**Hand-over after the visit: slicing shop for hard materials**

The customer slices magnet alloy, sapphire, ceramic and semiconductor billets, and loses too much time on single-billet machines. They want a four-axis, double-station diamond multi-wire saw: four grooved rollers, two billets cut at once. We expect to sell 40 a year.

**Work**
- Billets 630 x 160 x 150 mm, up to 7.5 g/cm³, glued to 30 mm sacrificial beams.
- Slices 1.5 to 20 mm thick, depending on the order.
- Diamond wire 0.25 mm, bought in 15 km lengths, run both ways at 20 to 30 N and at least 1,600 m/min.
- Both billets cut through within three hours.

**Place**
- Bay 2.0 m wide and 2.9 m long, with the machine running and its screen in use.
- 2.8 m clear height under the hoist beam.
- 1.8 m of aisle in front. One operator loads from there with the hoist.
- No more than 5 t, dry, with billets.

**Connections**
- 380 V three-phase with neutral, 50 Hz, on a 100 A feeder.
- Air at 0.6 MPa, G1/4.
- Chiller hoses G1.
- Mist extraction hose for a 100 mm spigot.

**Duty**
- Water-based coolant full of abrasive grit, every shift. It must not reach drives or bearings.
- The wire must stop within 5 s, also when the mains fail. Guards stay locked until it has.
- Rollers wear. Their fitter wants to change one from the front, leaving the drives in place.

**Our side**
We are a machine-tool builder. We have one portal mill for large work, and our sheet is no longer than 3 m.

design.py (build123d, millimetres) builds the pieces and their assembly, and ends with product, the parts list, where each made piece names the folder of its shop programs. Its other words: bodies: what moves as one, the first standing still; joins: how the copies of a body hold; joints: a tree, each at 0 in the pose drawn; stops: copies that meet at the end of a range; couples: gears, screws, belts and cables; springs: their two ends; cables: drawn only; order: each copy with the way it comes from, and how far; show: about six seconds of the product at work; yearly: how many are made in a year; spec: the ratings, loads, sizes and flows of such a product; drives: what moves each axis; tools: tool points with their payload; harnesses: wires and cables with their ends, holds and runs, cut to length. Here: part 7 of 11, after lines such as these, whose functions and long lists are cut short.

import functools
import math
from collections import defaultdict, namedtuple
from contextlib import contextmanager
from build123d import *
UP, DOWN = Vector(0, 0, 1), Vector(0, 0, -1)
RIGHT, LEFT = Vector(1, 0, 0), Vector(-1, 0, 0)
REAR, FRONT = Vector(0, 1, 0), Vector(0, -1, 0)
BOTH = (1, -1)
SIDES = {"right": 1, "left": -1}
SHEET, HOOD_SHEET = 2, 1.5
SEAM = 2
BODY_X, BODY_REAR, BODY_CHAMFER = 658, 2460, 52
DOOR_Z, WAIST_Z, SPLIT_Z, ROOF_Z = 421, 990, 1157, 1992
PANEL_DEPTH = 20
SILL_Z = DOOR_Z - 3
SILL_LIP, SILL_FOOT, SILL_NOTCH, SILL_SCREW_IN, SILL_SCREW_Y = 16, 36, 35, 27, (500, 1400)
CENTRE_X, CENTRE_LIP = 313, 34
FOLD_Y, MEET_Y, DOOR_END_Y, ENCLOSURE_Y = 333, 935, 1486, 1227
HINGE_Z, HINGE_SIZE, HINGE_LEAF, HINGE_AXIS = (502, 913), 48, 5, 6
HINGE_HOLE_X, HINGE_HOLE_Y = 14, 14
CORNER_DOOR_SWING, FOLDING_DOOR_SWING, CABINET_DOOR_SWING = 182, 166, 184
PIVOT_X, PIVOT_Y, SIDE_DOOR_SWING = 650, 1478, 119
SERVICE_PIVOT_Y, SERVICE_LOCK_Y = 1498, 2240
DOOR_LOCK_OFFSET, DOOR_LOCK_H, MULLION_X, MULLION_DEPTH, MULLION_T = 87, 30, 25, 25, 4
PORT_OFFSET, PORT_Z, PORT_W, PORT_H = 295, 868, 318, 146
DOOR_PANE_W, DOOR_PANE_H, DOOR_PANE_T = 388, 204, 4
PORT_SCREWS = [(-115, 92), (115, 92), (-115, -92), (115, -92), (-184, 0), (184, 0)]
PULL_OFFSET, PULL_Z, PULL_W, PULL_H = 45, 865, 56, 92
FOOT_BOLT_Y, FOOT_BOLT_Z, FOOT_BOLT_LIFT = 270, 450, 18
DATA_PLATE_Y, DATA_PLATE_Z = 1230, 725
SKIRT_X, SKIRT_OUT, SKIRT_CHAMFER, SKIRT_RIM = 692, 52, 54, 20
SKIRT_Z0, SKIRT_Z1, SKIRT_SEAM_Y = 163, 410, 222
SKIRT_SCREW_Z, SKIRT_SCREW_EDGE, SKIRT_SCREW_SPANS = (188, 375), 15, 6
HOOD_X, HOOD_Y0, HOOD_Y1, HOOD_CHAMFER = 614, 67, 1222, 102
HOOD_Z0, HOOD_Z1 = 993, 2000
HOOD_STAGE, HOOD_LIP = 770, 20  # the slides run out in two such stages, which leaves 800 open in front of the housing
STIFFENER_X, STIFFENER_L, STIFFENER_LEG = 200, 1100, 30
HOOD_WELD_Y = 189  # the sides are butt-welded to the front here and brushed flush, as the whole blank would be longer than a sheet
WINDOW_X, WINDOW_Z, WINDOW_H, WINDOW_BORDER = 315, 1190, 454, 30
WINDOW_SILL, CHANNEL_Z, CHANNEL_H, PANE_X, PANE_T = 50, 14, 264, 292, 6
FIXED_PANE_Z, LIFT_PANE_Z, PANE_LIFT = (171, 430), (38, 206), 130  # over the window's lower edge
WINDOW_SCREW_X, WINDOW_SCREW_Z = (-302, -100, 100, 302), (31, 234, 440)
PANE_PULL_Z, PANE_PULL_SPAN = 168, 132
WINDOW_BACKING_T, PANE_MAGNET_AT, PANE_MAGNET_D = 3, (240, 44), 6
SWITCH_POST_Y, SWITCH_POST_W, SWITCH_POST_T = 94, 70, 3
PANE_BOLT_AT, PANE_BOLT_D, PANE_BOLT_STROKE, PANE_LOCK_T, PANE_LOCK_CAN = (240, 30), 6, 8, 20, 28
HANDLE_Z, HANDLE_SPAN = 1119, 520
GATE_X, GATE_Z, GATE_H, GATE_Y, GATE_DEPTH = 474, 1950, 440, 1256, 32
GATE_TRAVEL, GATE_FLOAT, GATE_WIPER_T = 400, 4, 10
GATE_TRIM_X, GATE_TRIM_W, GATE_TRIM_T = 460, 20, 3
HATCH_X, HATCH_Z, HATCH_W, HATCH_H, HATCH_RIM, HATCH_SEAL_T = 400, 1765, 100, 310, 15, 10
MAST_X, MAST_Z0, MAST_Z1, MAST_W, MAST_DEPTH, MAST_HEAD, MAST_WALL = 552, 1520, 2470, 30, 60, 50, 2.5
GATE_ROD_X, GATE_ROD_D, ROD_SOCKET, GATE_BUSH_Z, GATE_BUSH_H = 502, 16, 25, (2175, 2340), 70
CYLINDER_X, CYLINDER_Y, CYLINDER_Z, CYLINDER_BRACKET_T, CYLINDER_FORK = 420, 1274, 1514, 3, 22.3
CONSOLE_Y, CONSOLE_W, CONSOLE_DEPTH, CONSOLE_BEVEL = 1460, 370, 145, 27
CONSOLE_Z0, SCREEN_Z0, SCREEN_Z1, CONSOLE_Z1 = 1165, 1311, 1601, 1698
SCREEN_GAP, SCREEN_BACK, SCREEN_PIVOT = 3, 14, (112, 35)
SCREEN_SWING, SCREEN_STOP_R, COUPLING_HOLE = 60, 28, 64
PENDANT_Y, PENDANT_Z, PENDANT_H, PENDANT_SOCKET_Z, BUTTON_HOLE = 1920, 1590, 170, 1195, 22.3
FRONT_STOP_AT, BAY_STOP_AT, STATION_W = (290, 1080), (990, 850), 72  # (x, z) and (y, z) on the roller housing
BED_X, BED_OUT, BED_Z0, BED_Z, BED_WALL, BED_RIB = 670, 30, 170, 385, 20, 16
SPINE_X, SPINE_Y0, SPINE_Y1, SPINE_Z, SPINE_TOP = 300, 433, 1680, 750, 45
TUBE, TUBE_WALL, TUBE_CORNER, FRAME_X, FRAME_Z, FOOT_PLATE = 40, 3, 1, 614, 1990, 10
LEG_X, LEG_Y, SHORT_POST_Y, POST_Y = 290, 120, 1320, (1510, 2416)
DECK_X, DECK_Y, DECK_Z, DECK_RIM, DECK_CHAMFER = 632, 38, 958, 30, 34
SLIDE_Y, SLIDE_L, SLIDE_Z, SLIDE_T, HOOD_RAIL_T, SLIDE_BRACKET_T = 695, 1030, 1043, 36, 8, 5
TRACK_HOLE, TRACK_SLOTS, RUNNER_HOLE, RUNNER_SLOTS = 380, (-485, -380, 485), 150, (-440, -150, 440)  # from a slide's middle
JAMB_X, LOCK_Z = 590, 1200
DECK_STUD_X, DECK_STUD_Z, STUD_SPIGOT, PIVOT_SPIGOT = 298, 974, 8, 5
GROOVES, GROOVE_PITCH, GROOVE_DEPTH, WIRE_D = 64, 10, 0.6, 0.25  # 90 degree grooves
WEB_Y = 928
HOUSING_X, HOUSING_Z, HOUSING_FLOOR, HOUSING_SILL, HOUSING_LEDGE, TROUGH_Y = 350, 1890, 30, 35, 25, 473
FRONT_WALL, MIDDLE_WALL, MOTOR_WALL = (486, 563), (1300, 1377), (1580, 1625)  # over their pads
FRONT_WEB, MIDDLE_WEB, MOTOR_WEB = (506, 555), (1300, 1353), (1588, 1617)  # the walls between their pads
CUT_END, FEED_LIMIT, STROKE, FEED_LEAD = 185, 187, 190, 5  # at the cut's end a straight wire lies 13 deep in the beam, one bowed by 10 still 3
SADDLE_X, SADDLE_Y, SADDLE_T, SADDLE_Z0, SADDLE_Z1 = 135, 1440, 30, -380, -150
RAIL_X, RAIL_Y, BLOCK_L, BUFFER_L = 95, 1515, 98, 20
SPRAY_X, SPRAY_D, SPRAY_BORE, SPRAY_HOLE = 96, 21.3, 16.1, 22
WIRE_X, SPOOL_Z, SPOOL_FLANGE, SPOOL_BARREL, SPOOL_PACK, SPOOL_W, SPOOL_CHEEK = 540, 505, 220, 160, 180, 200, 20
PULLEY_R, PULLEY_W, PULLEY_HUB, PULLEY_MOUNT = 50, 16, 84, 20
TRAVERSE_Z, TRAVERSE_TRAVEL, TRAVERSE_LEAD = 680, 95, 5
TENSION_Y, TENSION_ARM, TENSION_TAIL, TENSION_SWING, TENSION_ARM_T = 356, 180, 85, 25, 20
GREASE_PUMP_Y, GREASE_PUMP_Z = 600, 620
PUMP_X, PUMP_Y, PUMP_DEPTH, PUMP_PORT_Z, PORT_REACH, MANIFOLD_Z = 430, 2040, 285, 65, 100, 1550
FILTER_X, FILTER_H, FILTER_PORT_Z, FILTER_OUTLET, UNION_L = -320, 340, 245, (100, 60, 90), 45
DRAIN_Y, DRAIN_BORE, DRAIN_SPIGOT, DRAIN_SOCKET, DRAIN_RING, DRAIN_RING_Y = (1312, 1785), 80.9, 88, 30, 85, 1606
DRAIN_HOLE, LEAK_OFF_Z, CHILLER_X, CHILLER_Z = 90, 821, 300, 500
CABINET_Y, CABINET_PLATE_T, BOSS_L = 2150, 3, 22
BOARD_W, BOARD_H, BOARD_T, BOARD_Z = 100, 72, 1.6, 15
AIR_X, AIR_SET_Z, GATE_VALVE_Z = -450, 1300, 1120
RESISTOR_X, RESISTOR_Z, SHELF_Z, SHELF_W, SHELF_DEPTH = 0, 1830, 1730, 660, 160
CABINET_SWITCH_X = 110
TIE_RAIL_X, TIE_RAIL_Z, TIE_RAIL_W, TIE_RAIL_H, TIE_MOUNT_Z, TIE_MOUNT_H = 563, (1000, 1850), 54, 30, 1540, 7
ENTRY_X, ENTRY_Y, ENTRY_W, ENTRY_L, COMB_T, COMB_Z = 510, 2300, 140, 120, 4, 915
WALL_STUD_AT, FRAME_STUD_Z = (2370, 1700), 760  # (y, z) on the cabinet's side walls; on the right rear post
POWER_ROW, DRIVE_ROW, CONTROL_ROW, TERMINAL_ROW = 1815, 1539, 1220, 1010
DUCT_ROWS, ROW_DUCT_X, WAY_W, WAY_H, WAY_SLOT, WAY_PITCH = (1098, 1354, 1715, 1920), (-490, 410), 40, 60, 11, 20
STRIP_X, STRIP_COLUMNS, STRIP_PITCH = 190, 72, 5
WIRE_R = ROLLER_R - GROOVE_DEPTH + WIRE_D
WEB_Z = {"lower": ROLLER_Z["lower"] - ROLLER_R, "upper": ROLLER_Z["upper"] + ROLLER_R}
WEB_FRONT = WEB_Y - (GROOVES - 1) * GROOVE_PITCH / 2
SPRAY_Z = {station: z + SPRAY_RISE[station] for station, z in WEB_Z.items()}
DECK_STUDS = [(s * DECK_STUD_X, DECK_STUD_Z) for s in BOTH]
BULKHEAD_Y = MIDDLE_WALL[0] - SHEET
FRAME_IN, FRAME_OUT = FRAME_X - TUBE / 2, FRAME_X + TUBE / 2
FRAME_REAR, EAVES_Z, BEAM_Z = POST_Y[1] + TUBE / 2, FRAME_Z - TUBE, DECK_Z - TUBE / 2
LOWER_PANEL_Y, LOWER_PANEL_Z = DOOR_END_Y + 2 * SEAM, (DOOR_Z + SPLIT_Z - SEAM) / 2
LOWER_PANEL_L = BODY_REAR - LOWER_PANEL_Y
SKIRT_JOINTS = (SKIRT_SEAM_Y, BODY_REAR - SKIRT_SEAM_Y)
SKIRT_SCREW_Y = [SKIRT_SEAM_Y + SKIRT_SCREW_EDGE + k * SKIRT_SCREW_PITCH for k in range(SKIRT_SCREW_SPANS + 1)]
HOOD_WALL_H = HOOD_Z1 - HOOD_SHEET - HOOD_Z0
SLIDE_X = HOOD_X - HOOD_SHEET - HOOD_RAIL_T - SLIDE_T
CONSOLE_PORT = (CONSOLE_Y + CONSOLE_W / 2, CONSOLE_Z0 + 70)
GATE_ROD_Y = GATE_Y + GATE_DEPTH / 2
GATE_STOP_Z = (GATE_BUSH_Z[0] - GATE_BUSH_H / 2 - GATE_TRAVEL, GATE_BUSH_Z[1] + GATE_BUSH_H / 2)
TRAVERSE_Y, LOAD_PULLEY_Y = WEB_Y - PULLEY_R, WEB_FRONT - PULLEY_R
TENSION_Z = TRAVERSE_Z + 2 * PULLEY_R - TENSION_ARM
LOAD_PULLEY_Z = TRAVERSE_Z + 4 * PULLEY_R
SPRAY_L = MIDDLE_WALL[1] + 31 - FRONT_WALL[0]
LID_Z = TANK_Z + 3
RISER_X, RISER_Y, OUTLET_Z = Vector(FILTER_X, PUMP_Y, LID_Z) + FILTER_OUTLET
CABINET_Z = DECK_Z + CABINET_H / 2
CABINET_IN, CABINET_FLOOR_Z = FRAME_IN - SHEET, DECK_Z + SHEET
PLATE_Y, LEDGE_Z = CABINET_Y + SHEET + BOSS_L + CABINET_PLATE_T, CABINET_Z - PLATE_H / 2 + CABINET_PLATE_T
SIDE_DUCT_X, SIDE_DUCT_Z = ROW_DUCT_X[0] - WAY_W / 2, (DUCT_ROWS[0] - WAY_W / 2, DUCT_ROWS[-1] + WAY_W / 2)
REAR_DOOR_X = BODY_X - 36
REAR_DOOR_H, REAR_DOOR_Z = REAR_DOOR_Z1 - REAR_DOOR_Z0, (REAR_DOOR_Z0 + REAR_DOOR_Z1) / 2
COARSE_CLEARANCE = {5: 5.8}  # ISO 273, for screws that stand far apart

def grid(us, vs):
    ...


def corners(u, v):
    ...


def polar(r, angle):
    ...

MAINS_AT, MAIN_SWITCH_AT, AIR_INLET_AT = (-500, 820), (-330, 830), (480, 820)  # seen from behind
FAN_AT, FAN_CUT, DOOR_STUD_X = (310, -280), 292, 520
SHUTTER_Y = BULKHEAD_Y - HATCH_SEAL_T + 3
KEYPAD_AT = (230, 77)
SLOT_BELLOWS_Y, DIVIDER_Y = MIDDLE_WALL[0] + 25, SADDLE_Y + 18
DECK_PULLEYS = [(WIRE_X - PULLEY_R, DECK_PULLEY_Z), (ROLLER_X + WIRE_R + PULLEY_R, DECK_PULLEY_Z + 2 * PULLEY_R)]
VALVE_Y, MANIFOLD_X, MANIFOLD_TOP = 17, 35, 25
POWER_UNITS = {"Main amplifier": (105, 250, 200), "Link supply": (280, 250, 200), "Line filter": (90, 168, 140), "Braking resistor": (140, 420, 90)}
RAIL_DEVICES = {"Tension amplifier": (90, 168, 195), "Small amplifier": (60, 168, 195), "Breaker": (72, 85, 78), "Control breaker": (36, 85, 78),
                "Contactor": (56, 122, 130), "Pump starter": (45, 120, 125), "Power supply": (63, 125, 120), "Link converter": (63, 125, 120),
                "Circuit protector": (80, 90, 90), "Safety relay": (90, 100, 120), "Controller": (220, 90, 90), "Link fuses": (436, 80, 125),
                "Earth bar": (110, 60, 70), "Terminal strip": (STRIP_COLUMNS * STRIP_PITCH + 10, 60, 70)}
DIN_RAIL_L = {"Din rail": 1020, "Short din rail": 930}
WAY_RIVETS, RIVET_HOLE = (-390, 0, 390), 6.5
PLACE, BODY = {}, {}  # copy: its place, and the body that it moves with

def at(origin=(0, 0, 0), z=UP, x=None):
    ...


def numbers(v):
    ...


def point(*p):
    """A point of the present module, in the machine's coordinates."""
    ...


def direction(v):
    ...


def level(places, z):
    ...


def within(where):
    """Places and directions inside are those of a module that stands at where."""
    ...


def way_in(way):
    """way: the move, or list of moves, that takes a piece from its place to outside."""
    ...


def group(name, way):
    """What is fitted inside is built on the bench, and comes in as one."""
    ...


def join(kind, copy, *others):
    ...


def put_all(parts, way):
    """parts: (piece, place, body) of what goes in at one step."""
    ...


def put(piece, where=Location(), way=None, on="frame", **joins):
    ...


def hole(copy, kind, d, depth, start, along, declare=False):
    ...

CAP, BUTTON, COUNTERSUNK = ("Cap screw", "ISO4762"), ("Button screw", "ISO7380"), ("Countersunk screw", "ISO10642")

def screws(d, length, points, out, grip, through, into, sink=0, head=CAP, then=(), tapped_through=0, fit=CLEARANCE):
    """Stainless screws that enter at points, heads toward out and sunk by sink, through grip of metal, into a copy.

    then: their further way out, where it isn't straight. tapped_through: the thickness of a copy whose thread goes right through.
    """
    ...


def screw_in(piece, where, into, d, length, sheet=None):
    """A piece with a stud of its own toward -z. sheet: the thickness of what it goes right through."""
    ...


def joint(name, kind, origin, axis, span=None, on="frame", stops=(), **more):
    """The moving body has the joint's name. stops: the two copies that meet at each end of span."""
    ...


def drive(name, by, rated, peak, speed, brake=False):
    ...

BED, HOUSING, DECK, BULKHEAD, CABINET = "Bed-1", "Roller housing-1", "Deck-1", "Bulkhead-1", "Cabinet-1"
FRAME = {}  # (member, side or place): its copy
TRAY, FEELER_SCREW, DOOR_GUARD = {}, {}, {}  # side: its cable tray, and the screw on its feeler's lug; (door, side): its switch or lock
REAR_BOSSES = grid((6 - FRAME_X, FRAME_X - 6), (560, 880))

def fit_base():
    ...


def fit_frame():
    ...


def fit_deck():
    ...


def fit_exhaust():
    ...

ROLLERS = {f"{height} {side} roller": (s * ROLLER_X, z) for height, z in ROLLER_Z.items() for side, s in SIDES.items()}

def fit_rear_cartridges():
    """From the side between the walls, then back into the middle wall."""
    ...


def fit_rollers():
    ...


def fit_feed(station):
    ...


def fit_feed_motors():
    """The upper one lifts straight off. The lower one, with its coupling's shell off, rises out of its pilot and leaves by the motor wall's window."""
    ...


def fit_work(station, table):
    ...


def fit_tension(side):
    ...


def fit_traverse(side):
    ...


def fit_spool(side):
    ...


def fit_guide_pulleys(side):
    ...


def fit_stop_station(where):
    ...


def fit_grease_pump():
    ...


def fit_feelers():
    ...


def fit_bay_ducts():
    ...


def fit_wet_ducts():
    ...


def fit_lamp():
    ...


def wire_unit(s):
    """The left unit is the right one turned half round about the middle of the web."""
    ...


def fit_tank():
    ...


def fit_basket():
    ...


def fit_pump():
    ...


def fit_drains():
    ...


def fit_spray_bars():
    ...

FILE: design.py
# ---------------------------------------------------------------- cabinet

# The control gear of each rail, and the units that are screwed to the plate, with their x
RAIL_ROWS = {POWER_ROW: [("Breaker", 490), ("Contactor", 410), ("Contactor", 330), ("Link fuses", 78), ("Link converter", -180), ("Power supply", -260),
                         ("Circuit protector", -340), ("Pump starter", -420), ("Control breaker", -461)],
             CONTROL_ROW: [("Tension amplifier", 400), ("Small amplifier", 300), ("Earth bar", 200), ("Small amplifier", 100), ("Tension amplifier", 20),
                           ("Controller", -160), ("Safety relay", -320), ("Board carrier", -420)],
             TERMINAL_ROW: [("Terminal strip", s * STRIP_X) for s in BOTH]}
PLATE_UNITS = [("Line filter", 500, CONTROL_ROW), ("Link supply", 385, DRIVE_ROW), *(("Main amplifier", 118 - 110 * k, DRIVE_ROW) for k in range(6))]
PLATE = "Mounting plate-1"


def on_plate(x, z, along=None):
    return at((x, PLATE_Y, z), REAR, along)


def fit_power_unit(piece, where, mount, way=UP * 220):
    w, h, _ = POWER_UNITS[piece]
    columns = (10 - w / 2, w / 2 - 10) if w > 200 else (30,) if piece == "Main amplifier" else (0,)  # beside the cables' brackets
    with within(where):
        unit = put(piece, way=way)
        screws(5, 8, level(grid(columns, (-h / 2 - 8, h / 2 + 8)), 4), UP, 4, [unit], mount, head=BUTTON)


def fit_control_gear():
    """The plate is fitted out and wired on the bench. The ducts' lids slide in from the side, behind the amplifiers' brackets."""
    ducts = [*(("Wiring duct", "Duct lid", on_plate(sum(ROW_DUCT_X) / 2, z)) for z in DUCT_ROWS),
             ("Side duct", "Side duct lid", on_plate(SIDE_DUCT_X, sum(SIDE_DUCT_Z) / 2, UP))]
    channels = []
    for piece, _, where in ducts:
        with within(where):
            channels.append(put(piece, way=UP * 80, snap=PLATE))
            for u in WAY_RIVETS:
                hole(PLATE, "drill", RIVET_HOLE, CABINET_PLATE_T, (u, 0, 0), DOWN)
    for z, devices in RAIL_ROWS.items():
        piece = "Din rail" if z == POWER_ROW else "Short din rail"
        with within(on_plate(ROW_DUCT_X[0] + 2 + DIN_RAIL_L[piece] / 2, z)):
            rail = put(piece, way=UP * 80)
            screws(5, 8, [(u, 0, 1) for u in (-400, 0, 400)], UP, 1, [rail], PLATE, head=BUTTON, fit=COARSE_CLEARANCE)
        for device, x in devices:
            with within(on_plate(x, z)):
                copy = put(device, way=UP * 220, snap=rail)
                if device not in RAIL_DEVICES:
                    put("Detector board", at((0, 0, BOARD_Z)), UP * 220, snap=copy)
    for piece, x, z in PLATE_UNITS:
        fit_power_unit(piece, on_plate(x, z), PLATE)
    for (_, lid, where), channel in zip(ducts, channels):
        put(lid, where, [REAR * 12, RIGHT * 1100] if lid == "Duct lid" else REAR * 220, snap=channel)


def fit_cabinet():
    back = at((0, CABINET_Y + SHEET, CABINET_Z), REAR)
    with group("cabinet", REAR * 400):
        put("Cabinet", at((0, CABINET_Y, DECK_Z)))
        floor = put("Cabinet floor", at((0, CABINET_Y, DECK_Z)), DOWN * 20, weld=CABINET)
        put("Cabinet top", at((0, CABINET_Y, EAVES_Z - 1 - SHEET)), UP * 20, weld=CABINET)
        put("Splash shelf", at((RESISTOR_X, CABINET_Y, SHELF_Z)), FRONT * 20, weld=CABINET)
        for s in BOTH:
            put("Tie rail", at((s * TIE_RAIL_X, CABINET_Y, 0)), FRONT * 20, weld=CABINET)
        with within(back):
            bosses = {p: put("Panel boss", at((*p, 0)), UP * 300, weld=CABINET) for p in corners(540, 420)}
        with group("mounting plate", REAR * 300):
            put("Mounting plate", back * Pos(0, 0, BOSS_L))
            fit_control_gear()
        with within(back):
            for p, boss in bosses.items():
                screws(6, 12, [(*p, BOSS_L + CABINET_PLATE_T)], UP, CABINET_PLATE_T, [PLATE], boss)
        for s in BOTH:  # the plate passes between them
            put("Door stud", at((s * CABINET_IN, *WALL_STUD_AT), LEFT * s), [LEFT * s * 10, REAR * 100], weld=CABINET)
    for s in BOTH:
        put("Cable entry", at((s * ENTRY_X, ENTRY_Y, CABINET_FLOOR_Z), UP, RIGHT * s), [UP * 65, REAR * 300], snap=floor)
    for name, y, then in (("cabinet", CABINET_Y + 30, [REAR * 30, UP * 40, REAR * 300]), ("rear", POST_Y[1], [])):
        screws(6, 10, [(ENTRY_X * s, y, DECK_Z + SHEET) for s in BOTH], UP, SHEET, [floor], FRAME["cross beam", name], head=BUTTON, then=then)
    for s in BOTH:
        with within(at((s * CABINET_SWITCH_X, POST_Y[1], DECK_Z + SHEET))):
            screws(5, 20, [(0, 0, 12)], UP, 12 + SHEET, [put("Cabinet switch", way=REAR * 60), floor], FRAME["cross beam", "rear"])
    screw_in("Earth stud", at((FRAME_IN, POST_Y[1], FRAME_STUD_Z), LEFT), FRAME["rear post", 1], 6, 6, TUBE_WALL)
    mullion = put("Mullion", at((0, FRAME_REAR + MULLION_T, CABINET_Z), UP, LEFT), REAR * 100)
    for name, z in (("rear", BEAM_Z), ("top rear", FRAME_Z - TUBE / 2)):
        screws(5, 10, [(19, FRAME_REAR + MULLION_T, z - 6)], REAR, MULLION_T, [mullion], FRAME["cross beam", name], head=BUTTON)
    fit_power_unit("Braking resistor", at((RESISTOR_X, CABINET_Y, RESISTOR_Z), FRONT, DOWN), CABINET, [UP * 10, LEFT * 400])  # outside, under the roof's vents
    with within(at((AIR_X, CABINET_Y, AIR_SET_Z), FRONT)):
        screws(5, 8, [(62 * s, 34, 4) for s in BOTH], UP, 4, [put("Air set", way=UP * 100)], CABINET, head=BUTTON)
    with within(at((AIR_X, CABINET_Y, GATE_VALVE_Z), FRONT)):
        screws(4, 25, [(28 * s, 0, 22) for s in BOTH], UP, 22, [put("Gate valve", way=UP * 100)], CABINET, then=[UP * 70])
    return mullion


# ---------------------------------------------------------------- gate

def fit_gate():
    put("Rear gate wiper", at((0, GATE_Y, ROOF_Z - GATE_WIPER_T)), FRONT * 100, glue=BULKHEAD)
    with group("roof strip", UP * 20):
        strip = put("Roof strip", at((0, 0, FRAME_Z)))
        put("Front gate wiper", at((0, GATE_Y, FRAME_Z - GATE_WIPER_T)), DOWN * 20, glue=strip)
    screws(6, 10, [(200 * s, SHORT_POST_Y, ROOF_Z) for s in BOTH], UP, SHEET, [strip], FRAME["cross beam", "top"], head=BUTTON)
    cylinders, posts, mast_y = {}, {}, BULKHEAD_Y - MAST_DEPTH / 2
    for side, s in SIDES.items():
        put("Hatch seal", at((s * HATCH_X, BULKHEAD_Y, HATCH_Z), FRONT), FRONT * 100, glue=BULKHEAD)
        screws(6, 10, [(s * FRAME_X, SHORT_POST_Y, ROOF_Z)], UP, SHEET, [strip], FRAME["top rail", s], head=BUTTON)
        with within(at((s * CYLINDER_X, CYLINDER_Y, CYLINDER_Z))), group(f"{side} gate cylinder", FRONT * 200):
            cylinders[s] = put_all([("Cylinder barrel", at(x=RIGHT * s), "frame"), ("Cylinder rod", Location(), "gate")], None)
            put("Mounting nut", at((0, 0, CYLINDER_BRACKET_T)), UP * 500)
            put("Rod nut", at((0, 0, GATE_Z - CYLINDER_Z), DOWN), UP * 25, "gate")
    with group("gate frame", UP * 520):
        head = put("Gate head", at((MAST_W - MAST_X, mast_y, MAST_Z1 - 2 - MAST_HEAD / 2), RIGHT))
        for s in BOTH:
            posts[s] = put(f"{'Right' if s > 0 else 'Left'} gate post", at((s * (MAST_X - MAST_W / 2), mast_y, MAST_Z0)), RIGHT * s * 20, weld=head)
        for s in BOTH:
            put("Post plug", at((s * (MAST_X - MAST_W / 2), mast_y, MAST_Z1 - 2)), UP * 20, press=posts[s])
        holders = []
        with group("gate", FRONT * 80):
            gate = put("Gate", at((0, GATE_Y, GATE_Z), FRONT), on="gate")
            for s in BOTH:
                put("Gate shutter", at((s * HATCH_X, SHUTTER_Y, HATCH_Z + GATE_TRAVEL), REAR), REAR * 50, "gate", weld=gate)
                put("Gate trim", at((s * GATE_TRIM_X, GATE_Y, GATE_Z + GATE_H / 2), FRONT), FRONT * 20, "gate", glue=gate)
                with within(at((s * GATE_ROD_X, GATE_ROD_Y, 0), UP, RIGHT * s)):
                    bushes = [put("Gate bush" if s > 0 else "Gate fork", at((0, 0, z)), RIGHT * 20, "gate") for z in GATE_BUSH_Z]
                    for z, copy in zip(GATE_BUSH_Z, bushes):
                        screws(5, 12, [(GATE_X - SHEET - GATE_ROD_X, 0, z + 22 * e) for e in BOTH], LEFT, SHEET, [gate], copy, head=BUTTON, then=[LEFT * 160, REAR * s * 50])
                    put("Gate rod", at((0, 0, GATE_STOP_Z[0] - ROD_SOCKET)), UP * 700)
                    holders += [(s, put("Rod holder", at((0, 0, z), way), way * 50)) for z, way in zip(GATE_STOP_Z, (DOWN, UP))]
        for s, holder in holders:
            with within(PLACE[holder]):
                screws(5, 25, [(-18, 17 * e, 28) for e in BOTH], LEFT, 20, [holder], posts[s], sink=18)
    for s in BOTH:
        screws(6, 10, [(s * (MAST_X - MAST_W / 2), MIDDLE_WALL[0], MAST_Z0 + z) for z in (30, 240)], REAR, SHEET, [BULKHEAD], posts[s])
        spot = (s * (MAST_X - MAST_W / 2), MIDDLE_WALL[0] + TUBE, FRAME_Z - TUBE / 2)
        screws(6, 12, [spot], REAR, TUBE_WALL + SHEET, [FRAME["cross beam", "top"], BULKHEAD], posts[s], sink=TUBE - TUBE_WALL)
        put("Rod nut", at((s * CYLINDER_X, CYLINDER_Y, GATE_Z + SHEET)), [UP * 14, LEFT * s * 115, UP * 80, REAR * 100], "gate")
    joint("gate", "slide", (0, GATE_ROD_Y, GATE_Z), UP, (-GATE_TRAVEL, 0), stops=[(copy, holder) for copy, (_, holder) in zip(bushes, holders[2:])])
    drive("gate", cylinders[1], 490, 580, 150, brake=True)  # both cylinders at 0.5 MPa; the check valves hold it


# ---------------------------------------------------------------- panels, console, doors

def fit_stop_button(where):
    with within(where):
        put("Stop button", way=UP * 55)
        put("Mounting nut", at((0, 0, -SHEET), DOWN), DOWN * 55)

def fit_console(panel):
    base_top, cap_z, middle = SCREEN_Z0 - SCREEN_GAP, SCREEN_Z1 + SCREEN_GAP, (SCREEN_Z0 + SCREEN_Z1) / 2
    with group("console base", RIGHT * 20):
        base = put("Console base", at((0, 0, CONSOLE_Z0)))
        put("Console plate", at((0, 0, CONSOLE_Z0)), DOWN * 20, weld=base)
        shelf = put("Console plate", at((0, 0, base_top - SHEET)), UP * 20, weld=base)
        put("Keypad", at((CONSOLE_DEPTH, KEYPAD_AT[0], CONSOLE_Z0 + KEYPAD_AT[1]), RIGHT), RIGHT * 20, glue=base)
        fit_stop_button(at((CONSOLE_DEPTH / 2, CONSOLE_W, CONSOLE_Z0 + 70), REAR))
    screws(5, 8, [(-SHEET, y, CONSOLE_Z0 + z) for y, z in grid((15, CONSOLE_W - 15), (30, 115))], LEFT, SHEET, [panel], base, head=BUTTON)
    put("Thrust washer", at((*SCREEN_PIVOT, base_top)), UP * 20)
    with group("screen", [UP * 20, RIGHT * 200]):
        box = put("Screen box", at((0, 0, SCREEN_Z0)), on="screen")
        lids = []
        for name, z, way in (("lower", SCREEN_Z0 + SHEET, DOWN), ("upper", SCREEN_Z1 - SHEET, UP)):
            with group(f"{name} screen lid", way * 20):
                lids.append(put("Screen lid", at((0, 0, min(z, z + way.Z * SHEET))), on="screen", weld=box))
                put("Screen pivot", at((*SCREEN_PIVOT, z), way), -way * 20, "screen", weld=lids[-1])
        put("Screen back", at((SCREEN_BACK, CONSOLE_W / 2, middle), RIGHT), LEFT * 20, "screen", weld=box)
        pin, = screws(5, 6, [Vector(*SCREEN_PIVOT, SCREEN_Z0) + polar(SCREEN_STOP_R, 135)], DOWN, 0, [], lids[0])
        with within(at((CONSOLE_DEPTH, CONSOLE_W / 2, middle), RIGHT)):
            front = put("Screen plate", way=UP * 20, on="screen")
            screws(5, 8, level(corners(102, 122), SHEET), UP, SHEET, [front], box, head=BUTTON)
    washer = put("Friction washer", at((*SCREEN_PIVOT, SCREEN_Z1)), UP * 20, "screen")
    with group("console cap", [UP * 20, RIGHT * 200]):
        cap = put("Console cap", at((0, CONSOLE_W, cap_z), FRONT))
        for y, way in ((SHEET, FRONT), (CONSOLE_W, REAR)):
            put("Console cap end", at((0, y, cap_z), FRONT), way * 20, weld=cap)
        ceiling = put("Console plate", at((0, 0, cap_z)), DOWN * 20, weld=cap)
    screws(5, 8, [(-SHEET, y, CONSOLE_Z1 - 30) for y in (90, CONSOLE_W - 90)], LEFT, SHEET, [panel], cap, head=BUTTON)
    put("Touch screen", at((CONSOLE_DEPTH + SHEET, CONSOLE_W / 2, middle), RIGHT), RIGHT * 60, "screen", snap=front)
    put("Console coupling", at((-SHEET, CONSOLE_PORT[0] - CONSOLE_Y, CONSOLE_PORT[1]), LEFT), LEFT * 45, snap=panel)
    joint("screen", "hinge", (*SCREEN_PIVOT, middle), DOWN, (0, SCREEN_SWING), stops=[(pin, shelf)] * 2, holds_by=[washer, ceiling])


def weld_bosses(panel, s, places):
    return {(y, z): put("Panel boss", at((s * (BODY_X - SHEET), y, z), LEFT * s), LEFT * s * 40, weld=panel) for y, z in places}


def weld_pivot(sheet, foot, way):
    hole(sheet, "drill", PIVOT_SPIGOT, SHEET, foot, -way)
    put("Door pivot", at(foot, way), way * 10, weld=sheet)


def screw_panel(s, bosses):
    """From inside, so that no screw shows; each head passes the post's inner wall and bears on the outer one."""
    for (y, z), boss in bosses.items():
        post = FRAME[{SHORT_POST_Y: "short post", POST_Y[0]: "post", POST_Y[1]: "rear post"}[y], s]
        walls = [CABINET] if y > CABINET_Y and z > DECK_Z else []
        depth, way_out = TUBE + SHEET * len(walls), [REAR * 200] if y > CABINET_Y else [REAR * 100, UP * 1600]
        screws(6, 12, [(s * (FRAME_OUT - depth), y, z)], LEFT * s, TUBE_WALL, [post, *walls], boss, sink=depth - TUBE_WALL, then=way_out)


def hang(name, door, post, places, swing, shut, opens_on=None, **more):
    """Butt hinges whose z looks out of the machine and whose x points to the door."""
    for where in places:
        with within(where):
            leaf, wing = put_all([("Hinge leaf", Location(), BODY[post]), ("Hinge wing", Location(), name)], UP * 60)
            for s, half, sheet in ((-1, leaf, post), (1, wing, door)):
                screws(5, 10, [(s * HINGE_HOLE_X, e * HINGE_HOLE_Y, HINGE_LEAF) for e in BOTH], UP, HINGE_LEAF, [half], sheet, head=COUNTERSUNK)
    with within(places[0]):
        stops = [shut, (door, opens_on) if opens_on else (wing, leaf)]
        joint(name, "hinge", (0, 0, HINGE_AXIS), FRONT, (0, swing), BODY[post], stops, holds_by="hand", **more)


def glaze(door, s, end):
    """A side door's window and pull, toward end from the doors' seam."""
    body = BODY[door]
    with within(at((s * BODY_X, MEET_Y + end * PORT_OFFSET, PORT_Z), RIGHT * s)):
        grip = SHEET + DOOR_PANE_T
        pane = put("Door pane", at((0, 0, -grip)), DOWN * 30, body)
        retainer = put("Pane retainer", at((0, 0, -grip - SHEET)), DOWN * 30, body)
        screws(4, 10, level(PORT_SCREWS, 0), UP, grip, [door, pane], retainer, head=BUTTON)
    put("Flush pull", at((s * BODY_X, MEET_Y + end * PULL_OFFSET, PULL_Z), RIGHT * s), RIGHT * s * 30, body, snap=door)


def swung_in(pivot, axis, ajar, way):
    """A door is set in ajar, clear of its lock, and then swung shut."""
    return {"turn": {"at": numbers(pivot), "axis": numbers(axis), "angle": ajar}, **way_in(way)}


def fit_door_lock(s, y, beam):
    with within(at((s * FRAME_X, y, DECK_Z - TUBE), DOWN, REAR * s)):
        lock = put("Door lock", way=REAR * 100)
        screws(5, 35, [(45 * e, 0, DOOR_LOCK_H) for e in BOTH], UP, DOOR_LOCK_H, [lock], FRAME[beam, s])
    return lock


def fit_door_guards():
    """Before the covers, so that they are wired with the rest."""
    for s in BOTH:
        with within(at((s * FRAME_X, FOLD_Y, DECK_Z - TUBE), DOWN, REAR * s)):
            catch = DOOR_GUARD["corner", s] = put("Door switch", way=REAR * 100)
            screws(5, 25, [(22 * e, 0, 22) for e in BOTH], UP, 22, [catch], FRAME["side beam", s])
        for door, e in zip(("side", "folding"), BOTH):
            DOOR_GUARD[door, s] = fit_door_lock(s, MEET_Y + e * DOOR_LOCK_OFFSET, "side beam")
    DOOR_GUARD["service", -1] = fit_door_lock(-1, SERVICE_LOCK_Y, "waist rail")


def weld_tongue(door, s, lock):
    y, z = PLACE[lock].position.Y, DECK_Z - TUBE - DOOR_LOCK_H / 2
    return put("Door tongue", at((s * (BODY_X - SHEET), y, z), LEFT * s, UP), LEFT * s * 40, BODY[door], weld=door)


def fit_service_door(where, side_door):
    name, lock = "service door", DOOR_GUARD["service", -1]
    with group(name, swung_in((-PIVOT_X, SERVICE_PIVOT_Y, LOWER_PANEL_Z), UP, 10, [UP * 12, LEFT * 100])):
        door = put("Service door", where, on=name)
        tongue = weld_tongue(door, -1, lock)
        for z, way in ((DOOR_Z, UP), (SPLIT_Z - SEAM, DOWN)):
            hole(door, "drill", 6.2, SHEET, (-PIVOT_X, SERVICE_PIVOT_Y, z), way)
        put("Flush pull", at((-BODY_X, BODY_REAR - PULL_OFFSET, PULL_Z), LEFT), LEFT * 30, name, snap=door)
    joint(name, "hinge", (-PIVOT_X, SERVICE_PIVOT_Y, LOWER_PANEL_Z), UP, (0, SIDE_DOOR_SWING), stops=[(tongue, lock), (door, side_door)], holds_by="hand")
    return door


def fit_side(side, s, centre_panel):
    hand, out = side.capitalize(), RIGHT * s
    with group(f"{side} sill", out * 400):
        sill = put(f"{hand} sill", at((s * CENTRE_X, 0, BED_Z)))
        weld_pivot(sill, (s * PIVOT_X, PIVOT_Y, SILL_Z), UP)
    panel_y, screw_x = BODY_REAR - LOWER_PANEL_L / 2, BODY_X - SILL_SCREW_IN
    with group(f"{side} rear sill", out * 400):
        rear_sill = put("Rear sill", at((s * BODY_X, panel_y, BED_Z), UP, REAR * s))
        if s < 0:
            weld_pivot(rear_sill, (-PIVOT_X, SERVICE_PIVOT_Y, SILL_Z), UP)
    for section, spots in ((sill, [(CENTRE_X + 60, SILL_SCREW_IN)]), (sill, [(screw_x, y) for y in SILL_SCREW_Y]),
                           (rear_sill, [(screw_x, panel_y + 300 * e) for e in BOTH])):
        screws(5, 12, [(s * x, y, BED_Z + SHEET) for x, y in spots], UP, SHEET, [section], BED, head=BUTTON, then=[UP * 40, out * 400])
    catch, side_lock, folding_lock = (DOOR_GUARD[door, s] for door in ("corner", "side", "folding"))

    name, middle = f"{side} side door", LOWER_PANEL_Z
    with group(name, swung_in((s * PIVOT_X, PIVOT_Y, middle), UP * s, 10, [UP * 12, out * 100])):
        door = put(f"{hand} side door", at((s * BODY_X, MEET_Y, DOOR_Z), out), on=name)
        tongue = weld_tongue(door, s, side_lock)
        for z, way in ((DOOR_Z, UP), (SPLIT_Z - SEAM, DOWN)):
            hole(door, "drill", 6.2, SHEET, (s * PIVOT_X, PIVOT_Y, z), way)
        glaze(door, s, 1)
        if s > 0:
            put("Data plate", at((BODY_X, DATA_PLATE_Y, DATA_PLATE_Z), out), out * 20, name, glue=door)
    where = at((s * BODY_X, panel_y, middle), out, REAR)
    if s > 0:
        with group("right lower panel", out * 100):
            lower = put("Lower side panel", where)
            bosses = weld_bosses(lower, s, grid(POST_Y, (middle - 290, middle + 290)))
        screw_panel(s, bosses)
    else:
        lower = fit_service_door(where, door)
    joint(name, "hinge", (s * PIVOT_X, PIVOT_Y, middle), UP * s, (0, SIDE_DOOR_SWING), stops=[(tongue, side_lock), (door, lower)], holds_by="hand")
    with group(f"{side} upper panel", [UP * 12, out * 100]):
        upper = put(f"{hand} upper panel", at((s * BODY_X, ENCLOSURE_Y, SPLIT_Z), out))
        bosses = weld_bosses(upper, s, grid((SHORT_POST_Y, POST_Y[1]), (SPLIT_Z + 170, ROOF_Z - 140)))
        weld_pivot(upper, (s * PIVOT_X, PIVOT_Y, SPLIT_Z + SEAM), DOWN)
        if s > 0:
            put("Pendant socket", at((BODY_X, PENDANT_Y, PENDANT_SOCKET_Z), RIGHT), RIGHT * 35, snap=upper)
            put("Pendant", at((BODY_X, PENDANT_Y, PENDANT_Z), RIGHT), RIGHT * 50, magnet=upper)
            with within(at((BODY_X, CONSOLE_Y, 0))):
                fit_console(upper)
        else:
            weld_pivot(upper, (-PIVOT_X, SERVICE_PIVOT_Y, SPLIT_Z + SEAM), DOWN)
            fit_stop_button(at((-BODY_X, *CONSOLE_PORT), LEFT))
    screw_panel(s, bosses)

    name, bolt_name = f"{side} corner door", f"{side} foot bolt"
    with group(name, out * 400):
        corner = put(f"{hand} corner door", at((s * CENTRE_X, 0, DOOR_Z)), on=name)
        put("Door magnet", at((s * (BODY_X - SHEET), FOLD_Y - 28, DECK_Z - TUBE - 11), -out), -out * 30, name, glue=corner)
        with within(at((s * BODY_X, FOOT_BOLT_Y, FOOT_BOLT_Z), out)):
            case, bolt = put_all([("Foot bolt case", Location(), name), ("Foot bolt", Location(), bolt_name)], UP * 30)
            screws(4, 6, [(19 * e, 0, 3) for e in BOTH], UP, 3, [case], corner, head=BUTTON)
            joint(bolt_name, "slide", (0, 0, 8), REAR, (0, FOOT_BOLT_LIFT), name, [(bolt, case)] * 2, holds_by="hand")
    hinges = [at((s * CENTRE_X, 0, z), FRONT, out) for z in HINGE_Z]
    hang(name, corner, centre_panel, hinges, CORNER_DOOR_SWING, (corner, catch), centre_panel, after={bolt_name: FOOT_BOLT_LIFT})
    name = f"{side} folding door"
    with group(name, out * 100):
        door = put(f"{hand} folding door", at((s * BODY_X, MEET_Y, DOOR_Z), out), on=name)
        tongue = weld_tongue(door, s, folding_lock)  # locks the corner door too, on which this one hangs
        glaze(door, s, -1)
    hang(name, door, corner, [at((s * BODY_X, FOLD_Y, z), out, REAR) for z in HINGE_Z], FOLDING_DOOR_SWING, (tongue, folding_lock), case)
    return upper


def fit_rear(panels, mullion):
    with within(at((0, BODY_REAR, 0), REAR)):
        with group("rear panel", UP * 150):
            panel = put("Rear panel")
            for piece, lock_nut, p in (("Cable gland", "Gland nut", MAINS_AT), ("Air inlet", "Mounting nut", AIR_INLET_AT)):
                put(piece, at((*p, 0)), UP * 50)
                put(lock_nut, at((*p, -SHEET), DOWN), DOWN * 40)
            switch = put("Main switch", at((*MAIN_SWITCH_AT, -SHEET)), DOWN * 60)
            screws(4, 10, [Vector(MAIN_SWITCH_AT) + (45 * s, 55 * s) for s in BOTH], UP, SHEET, [panel], switch, head=BUTTON)
    for x, z in REAR_BOSSES:
        screws(6, 10, [(x, BODY_REAR, z)], REAR, SHEET, [panel], FRAME["boss", (x, z)], head=BUTTON)
    middle = REAR_DOOR_Z
    for (side, s), vent in zip(SIDES.items(), ("Outlet filter", "Filter fan")):
        name, key = f"{side} cabinet door", f"{side} cabinet lock"
        with within(at((0, BODY_REAR, middle), REAR, RIGHT * s)):
            with group(name, swung_in(point(SEAM, 0, -PANEL_DEPTH), UP * s, 2.2, [RIGHT * 7.5, UP * 150])):
                door = put("Cabinet door", on=name)
                put("Cabinet gasket", way=DOWN * 30, on=name, glue=door)
                put("Door stud", at((DOOR_STUD_X, 0, -SHEET), DOWN), DOWN * 30, name, weld=door)
                put(vent, at((*FAN_AT, 0)), UP * 140, name, snap=door)
                with within(at((PULL_OFFSET, 0, 0))):
                    lock, cam = put_all([("Cabinet lock", Location(), name), ("Cabinet cam", Location(), key)], UP * 60)
                    join("snap", lock, door)
                    joint(key, "hinge", (0, 0, -20), UP, (0, 90), name, [(cam, lock)] * 2, holds_by="hand")
        hinges = [at((s * REAR_DOOR_X, BODY_REAR, middle + 270 * e), REAR, LEFT * s) for e in BOTH]
        hang(name, door, panels[s], hinges, CABINET_DOOR_SWING, (door, mullion), after={key: 90})


def fit_covers(mullion):
    centre_panel = put("Centre panel", at((0, 0, BED_Z)), FRONT * 200)
    for k, (s, (x, z)) in enumerate(zip(BOTH, DECK_STUDS), 1):
        screws(6, 10, [(s * (CENTRE_X - SEAM / 2), LEG_Y, h) for h in (480, 860)], RIGHT * s, SHEET, [centre_panel], FRAME["leg", s], head=BUTTON)
        screws(4, 10, [(x, 0, z)], FRONT, SHEET, [centre_panel], f"Deck stud-{k}", head=BUTTON)
    fit_rear({s: fit_side(side, s, centre_panel) for side, s in SIDES.items()}, mullion)
    roof = put("Roof", at((0, 0, FRAME_Z)), UP * 500)
    for s in BOTH:
        screws(6, 10, [(s * FRAME_X, y, ROOF_Z) for y in (1480, 2280)], UP, SHEET, [roof], FRAME["top rail", s], head=BUTTON)
    ends = [put("Skirt end", at((0, y, SKIRT_Z0), UP, RIGHT * s), FRONT * s * 320) for s, y in ((1, -SKIRT_OUT), (-1, BODY_REAR + SKIRT_OUT))]
    for s in BOTH:
        side = put("Skirt side", at((s * SKIRT_X, BODY_REAR / 2, SKIRT_Z0), UP, REAR * s), RIGHT * s * 150)
        spots = {end: grid([y - e * SKIRT_SCREW_EDGE], SKIRT_SCREW_Z) for end, y, e in zip(ends, SKIRT_JOINTS, BOTH)}
        spots[side] = grid(SKIRT_SCREW_Y, SKIRT_SCREW_Z[:1]) + grid(SKIRT_SCREW_Y[::SKIRT_SCREW_SPANS], SKIRT_SCREW_Z[1:])
        for section, places in spots.items():
            screws(5, 12, [(s * SKIRT_X, y, z) for y, z in places], RIGHT * s, SHEET, [section], BED, head=BUTTON, fit=COARSE_CLEARANCE)


# ---------------------------------------------------------------- hood

def fit_window(shell):
    frame_z, channel_z = PANE_T + HOOD_SHEET, 2 * (PANE_T + HOOD_SHEET)
    backing = put("Window backing", at((0, 0, -HOOD_SHEET - WINDOW_BACKING_T)), DOWN * (HOOD_Y1 - HOOD_Y0), "hood")
    spacer = put("Window spacer", way=UP * 20, on="hood")
    put("Fixed pane", way=UP * 20, on="hood")
    frame = put("Window frame", at((0, 0, PANE_T)), UP * 20, "hood")
    screws(6, 16, level(grid(WINDOW_SCREW_X, WINDOW_SCREW_Z[2:]), frame_z), UP, frame_z + HOOD_SHEET, [frame, spacer, shell], backing, head=BUTTON)
    guide = put("Pane guide", at((0, 0, frame_z)), UP * 20, "hood")
    with group("lifting pane", UP * 20):
        back = frame_z + 0.5
        pane = put("Lifting pane", at((0, 0, back)), on="pane")
        put("Pane magnet", at((*PANE_MAGNET_AT, back)), UP * 10, "pane", glue=pane)
        pull = put("Pane pull", at((0, PANE_PULL_Z, back + PANE_T - 1)), UP * 20, "pane")
        screws(4, 10, [(s * PANE_PULL_SPAN / 2, PANE_PULL_Z, back) for s in BOTH], DOWN, PANE_T - 2, [pane], pull, sink=1, head=BUTTON)
    channel = put("Pane channel", at((0, 0, channel_z - HOOD_SHEET)), UP * 60, "hood")
    spots = grid(WINDOW_SCREW_X, WINDOW_SCREW_Z[:1]) + grid(WINDOW_SCREW_X[::3], WINDOW_SCREW_Z[1:2])
    screws(6, 20, level(spots, channel_z), UP, channel_z + HOOD_SHEET, [channel, guide, frame, spacer, shell], backing, head=BUTTON)
    for copy in (pane, frame, spacer, shell, backing):
        hole(copy, "drill", PANE_BOLT_D + 2, channel_z + WINDOW_BACKING_T, (*PANE_BOLT_AT, -HOOD_SHEET - WINDOW_BACKING_T), UP)
    joint("pane", "slide", (0, LIFT_PANE_Z[0], back), REAR, (0, PANE_LIFT), "hood", [(pane, guide)] * 2, holds_by="hand", after={"pane bolt": PANE_BOLT_STROKE})


def fit_hood():
    brackets, tracks, middles, seal_y = {}, {}, {}, ENCLOSURE_Y + SHEET
    for k, s in enumerate(BOTH, 1):
        brackets[s] = put("Slide bracket", at((s * SLIDE_X, SLIDE_Y, DECK_Z + SHEET), FRONT * s), UP * 1100)
        spots = [(s * FRAME_X, SLIDE_Y + y, DECK_Z + SHEET + SLIDE_BRACKET_T) for y in (-480, 0, 480)]
        screws(6, 12, spots, UP, SLIDE_BRACKET_T + SHEET, [brackets[s], DECK], FRAME["side beam", s])
        put("Side seal", at((s * (HOOD_X + 4), seal_y, (HOOD_Z0 + ROOF_Z - 6) / 2), FRONT), FRONT * 8, glue=f"Jamb-{k}")
    put("Deck seal", at((0, 0, DECK_Z + DECK_RIM)), [UP * 14, FRONT * 1300], glue=DECK)
    put("Top seal", at((0, seal_y, FRAME_Z), FRONT), FRONT * 40, glue="Roof strip-1")
    with within(at((JAMB_X, seal_y + 21, LOCK_Z), LEFT)):
        backing = put("Lock backing", at((-5, 0, -SHEET), DOWN), DOWN * 80)
        screws(5, 35, [(-5, 45 * e, 34) for e in BOTH], UP, 26 + SHEET, [put("Guard lock", way=RIGHT * 100), "Jamb-1"], backing, sink=8)
    with within(at((PANE_BOLT_AT[0], SWITCH_POST_Y, 0))):
        post = put("Switch post", at((0, 0, DECK_Z + SHEET), RIGHT), UP * 1100)
        spots = [(20 * s, LEG_Y - SWITCH_POST_Y, DECK_Z + SHEET + SWITCH_POST_T) for s in BOTH]
        screws(6, 10, spots, UP, SWITCH_POST_T + SHEET, [post, DECK], FRAME["cross beam", "front"], head=BUTTON)
        with within(at((0, 0, WINDOW_Z + PANE_BOLT_AT[1]), FRONT)):
            case, bolt = put_all([("Pane lock", Location(), "frame"), ("Pane bolt", Location(), "pane bolt")], UP * 200)
            screws(4, 25, [(26 * s, 0, PANE_LOCK_T) for s in BOTH], UP, PANE_LOCK_T - 4, [case], post, sink=4)
            joint("pane bolt", "slide", (0, 0, 0), DOWN, (0, PANE_BOLT_STROKE), stops=[(bolt, case)] * 2)
            drive("pane bolt", (case, bolt), 10, 20, 100)
    with group("hood", FRONT * 1350):
        shell = put("Hood shell", at((0, HOOD_Y0, HOOD_Z0)), on="hood")
        sides = {s: put("Hood side", at((s * HOOD_X, HOOD_WELD_Y, HOOD_Z0 + HOOD_WALL_H / 2), RIGHT * s, REAR), REAR * 20, "hood", weld=shell) for s in BOTH}
        roof = put("Hood roof", at((0, HOOD_Y0, HOOD_Z1)), UP * 20, "hood", weld=[shell, *sides.values()])
        for s in BOTH:
            put("Hood stiffener", at((s * STIFFENER_X, (HOOD_Y0 + HOOD_Y1) / 2, HOOD_Z1 - HOOD_SHEET), UP, RIGHT * s), DOWN * HOOD_WALL_H, "hood", weld=roof)
        slides = {s: at((s * SLIDE_X, SLIDE_Y, SLIDE_Z), RIGHT * s, REAR) for s in BOTH}
        rails = {s: put("Hood rail", slides[s] * Pos(0, 0, SLIDE_T), LEFT * s * 30, "hood", weld=sides[s]) for s in BOTH}
        tab_y, lock_x = seal_y - 22, JAMB_X - 17
        tab = put("Lock tab", at((HOOD_X - HOOD_SHEET, tab_y, LOCK_Z), REAR), REAR * 40, "hood", weld=sides[1])
        target = put("Lock target", at((lock_x, tab_y + 3, LOCK_Z), REAR), REAR * 40, "hood")
        screws(5, 12, [(lock_x, tab_y, LOCK_Z + 28 * e) for e in BOTH], FRONT, 3, [tab], target, head=BUTTON)
        for side, s in SIDES.items():
            with within(slides[s]):
                members = [("Slide track", Location(), "frame"), ("Slide middle", Location(), f"{side} hood slide"), ("Slide runner", Location(), "hood")]
                tracks[s], middles[s], runner = put_all(members, DOWN * 30)
                screws(5, 10, [(x, 0, 0) for x in sorted((RUNNER_HOLE, *RUNNER_SLOTS))], DOWN, 4, [tracks[s], middles[s], runner], rails[s], sink=SLIDE_T - 4)
        with within(at((0, HOOD_Y0, WINDOW_Z), FRONT)):
            fit_window(shell)
        with within(at((0, HOOD_Y0, HANDLE_Z), FRONT)):
            handle, spots = put("Hood handle", way=UP * 60, on="hood"), [(s * HANDLE_SPAN / 2, 0) for s in BOTH]
            put_all([("Handle washer", at((*p, -HOOD_SHEET), DOWN), "hood") for p in spots], DOWN * 20)
            screws(8, 20, level(spots, -HOOD_SHEET - 2), DOWN, HOOD_SHEET + 2, [shell], handle)
    for s in BOTH:
        spots = [(s * (SLIDE_X - SLIDE_BRACKET_T), SLIDE_Y + y, SLIDE_Z) for y in sorted((TRACK_HOLE, *TRACK_SLOTS))]
        hatch = [UP * 700, LEFT * s * 170, REAR * 2400]
        screws(5, 10, spots, LEFT * s, SLIDE_BRACKET_T, [brackets[s]], tracks[s], head=BUTTON, then=hatch)
    for (side, s), first in zip(SIDES.items(), ({"after": {"hood": HOOD_STAGE}}, {})):
        joint(f"{side} hood slide", "slide", (s * SLIDE_X, SLIDE_Y, SLIDE_Z), FRONT, (0, HOOD_STAGE), stops=[(middles[s], tracks[s])] * 2, **first)
    joint("hood", "slide", (0, SLIDE_Y, SLIDE_Z), FRONT, (0, HOOD_STAGE), "left hood slide", [(runner, middles[-1])] * 2)


def fit_machine():
    fit_base()
    fit_frame()
    fit_deck()
    fit_feelers()
    for station, web in WEB_Z.items():
        with within(at((0, 0, web))):
            fit_feed(station)
    fit_rear_cartridges()
    fit_rollers()
    fit_feed_motors()
    fit_exhaust()
    fit_wet_ducts()
    fit_bay_ducts()
    fit_lamp()
    fit_gate()
    for side, s in SIDES.items():
        with within(wire_unit(s)):
            fit_tension(side)
            fit_traverse(side)
            fit_spool(side)
            fit_guide_pulleys(side)
            fit_stop_station(at((HOUSING_X, *BAY_STOP_AT), RIGHT))
    fit_stop_station(at((FRONT_STOP_AT[0], FRONT_WEB[0], FRONT_STOP_AT[1]), FRONT))
    fit_grease_pump()
    fit_spray_bars()
    for k, station in enumerate(WEB_Z, 1):
        fit_work(station, f"Table-{k}")
    fit_hood()
    fit_tank()
    fit_drains()
    fit_pump()
    fit_basket()
    fit_door_guards()
    fit_covers(fit_cabinet())


fit_machine()

# ================================================================ saw wire, coolant hoses and grease lines

CABLES = []


def line(d, finish, through):
    CABLES.append({"d": d, "finish": finish, "through": [[body, numbers(p), numbers(way)] for body, p, way in through]})


def lay(d, finish, route, bend=4, on="frame"):
    """A line on one body along straight runs, with corners of bend diameters' radius."""
    route = [Vector(p) for p in route]
    route = [p for p, before in zip(route, [None, *route]) if before is None or (p - before).length > 0.01]
    runs = [b - a for a, b in zip(route, route[1:])]
    through = [(route[0], runs[0].normalized())]
    for k, (p, before, after) in enumerate(zip(route[1:], runs, runs[1:])):
        u, v = before.normalized(), after.normalized()
        room = min(before.length * (0.98 if k == 0 else 0.49), after.length * (0.98 if k == len(runs) - 2 else 0.49))
        reach = min(bend * d * math.tan(math.radians(u.get_angle(v)) / 2), room)
        if reach > 0.01:
            through += [(p - u * reach, u), (p + v * reach, v)]
    line(d, finish, [*((on, *stop) for stop in through), (on, route[-1], runs[-1].normalized())])


def quarter_wrap(body, centre, r, arriving, leaving):
    """A line's way round a wheel, from one direction to the next."""
    return [(body, Vector(centre) + (arriving * sine - leaving * cosine) * r, arriving * cosine + leaving * sine)
            for cosine, sine in (polar(1, angle) for angle in range(0, 91, 30))]


def lay_saw_wire():
    """From the right spool over five pulleys, round the four rollers groove by groove, and likewise to the left spool."""
    def lead(side, s):
        traverse, (deck, web) = f"{side} traverse", [(x, WEB_FRONT, z) for x, z in DECK_PULLEYS]
        pulleys = [(traverse, (WIRE_X, TRAVERSE_Y, TRAVERSE_Z), (UP, FRONT)),
                   (f"{side} tension arm", (WIRE_X, TENSION_Y, TENSION_Z + TENSION_ARM), (FRONT, UP, REAR)),
                   ("frame", (WIRE_X, LOAD_PULLEY_Y, LOAD_PULLEY_Z), (REAR, UP)), ("frame", deck, (UP, LEFT)), ("frame", web, (LEFT, UP))]
        stops = [(traverse, Vector(WIRE_X, WEB_Y, SPOOL_Z), UP)]
        for body, centre, ways in pulleys:
            for k, turn in enumerate(zip(ways, ways[1:])):
                stops += quarter_wrap(body, centre, PULLEY_R, *turn)[k:]
        with within(wire_unit(s)):
            return [(body, point(p), direction(way) * s) for body, p, way in stops][::s]

    turn = {"upper right": (UP, LEFT), "upper left": (LEFT, DOWN), "lower left": (DOWN, RIGHT), "lower right": (RIGHT, UP)}
    web = []
    for k, name in grid(range(GROOVES), turn)[:-2]:
        x, z = ROLLERS[f"{name} roller"]
        web += quarter_wrap("frame", (x, WEB_FRONT + k * GROOVE_PITCH, z), WIRE_R, *turn[name])
    line(WIRE_D, "blackened steel", lead("right", 1) + web + lead("left", -1))


def lay_coolant_hoses():
    elbow_y, (low, high), under = FRONT_WALL[0] + SPRAY_L + 8, SPRAY_Z.values(), DECK_Z + 70
    lay(33, "green rubber", [(0, y, LEAK_OFF_Z) for y in (MOTOR_WALL[1] + UNION_L, DRAIN_Y[1] + 15)])
    reach = PORT_REACH + UNION_L
    line(33, "green rubber", [("frame", (PUMP_X - reach, PUMP_Y, LID_Z + PUMP_PORT_Z), LEFT), ("frame", (FILTER_X + reach, PUMP_Y, LID_Z + FILTER_PORT_Z), LEFT)])
    for s in BOTH:
        x, y = s * 500, RISER_Y - VALVE_Y
        lay(20, "green rubber", [(RISER_X + s * 105, y, MANIFOLD_Z), (x, y, MANIFOLD_Z), (x, elbow_y, high), (s * (SPRAY_X + 45), elbow_y, high)], 10)
        x, y = s * 520, RISER_Y + VALVE_Y
        lay(20, "green rubber", [(RISER_X + s * 105, y, MANIFOLD_Z), (x, y, MANIFOLD_Z), (x, elbow_y, under), (s * SPRAY_X, elbow_y, under), (s * SPRAY_X, elbow_y, low - 45)], 10)

def lay_grease_lines():
    """From the pump along the spine, in a hanging loop to each saddle's divider, and on to four blocks and the ball nut."""
    tube, block_y, side_x, loop_x, rise_x = "white plastic", RAIL_Y - 25, SADDLE_X + 10, SADDLE_X + 145, HOUSING_X + 30
    for k, (station, web) in enumerate(WEB_Z.items()):
        feed, top, hang, y = f"{station} feed", web + SADDLE_Z1, web + SADDLE_Z0 + 70, DIVIDER_Y + 8 * k
        outlet, run_z = Vector(SPINE_X + 30 + 8 * k, GREASE_PUMP_Y, GREASE_PUMP_Z - 35), BED_Z + 56
        anchor = Vector(loop_x, y, hang + STROKE / 2)
        lay(4, tube, [outlet, (outlet.X, outlet.Y, run_z), (outlet.X, y - 100, run_z), (rise_x, y, run_z), (rise_x, y, anchor.Z + 50), anchor + UP * 50, anchor], 10)
        line(4, tube, [("frame", anchor, DOWN), (feed, Vector((side_x + loop_x) / 2, y, hang - 60), LEFT), (feed, Vector(side_x, DIVIDER_Y, hang), UP)])
        lay(4, tube, [(side_x, DIVIDER_Y, hang), (side_x, DIVIDER_Y, top + 20), (35, DIVIDER_Y, top + 20)], 10, feed)
        for s, (j, z) in grid(BOTH, list(enumerate((SADDLE_Z1 - BLOCK_L + 8, SADDLE_Z0 + BLOCK_L - 8)))):
            x, height = s * (side_x + 16 + 6 * j), top + 8 + 6 * j
            lay(4, tube, [(35 * s, DIVIDER_Y, height), (x, DIVIDER_Y, height), (x, block_y, web + z), (s * (RAIL_X + 29), block_y, web + z)], 10, feed)
        nut_z = web + SADDLE_Z0 - 6
        lay(4, tube, [(-35, DIVIDER_Y - 6, top + 20), (-side_x - 10, DIVIDER_Y - 6, top + 20), (-side_x - 10, SADDLE_Y + 8, nut_z), (0, SADDLE_Y + 8, nut_z), (0, RAIL_Y - 31, nut_z)], 10, feed)


lay_saw_wire()
lay_coolant_hoses()
lay_grease_lines()
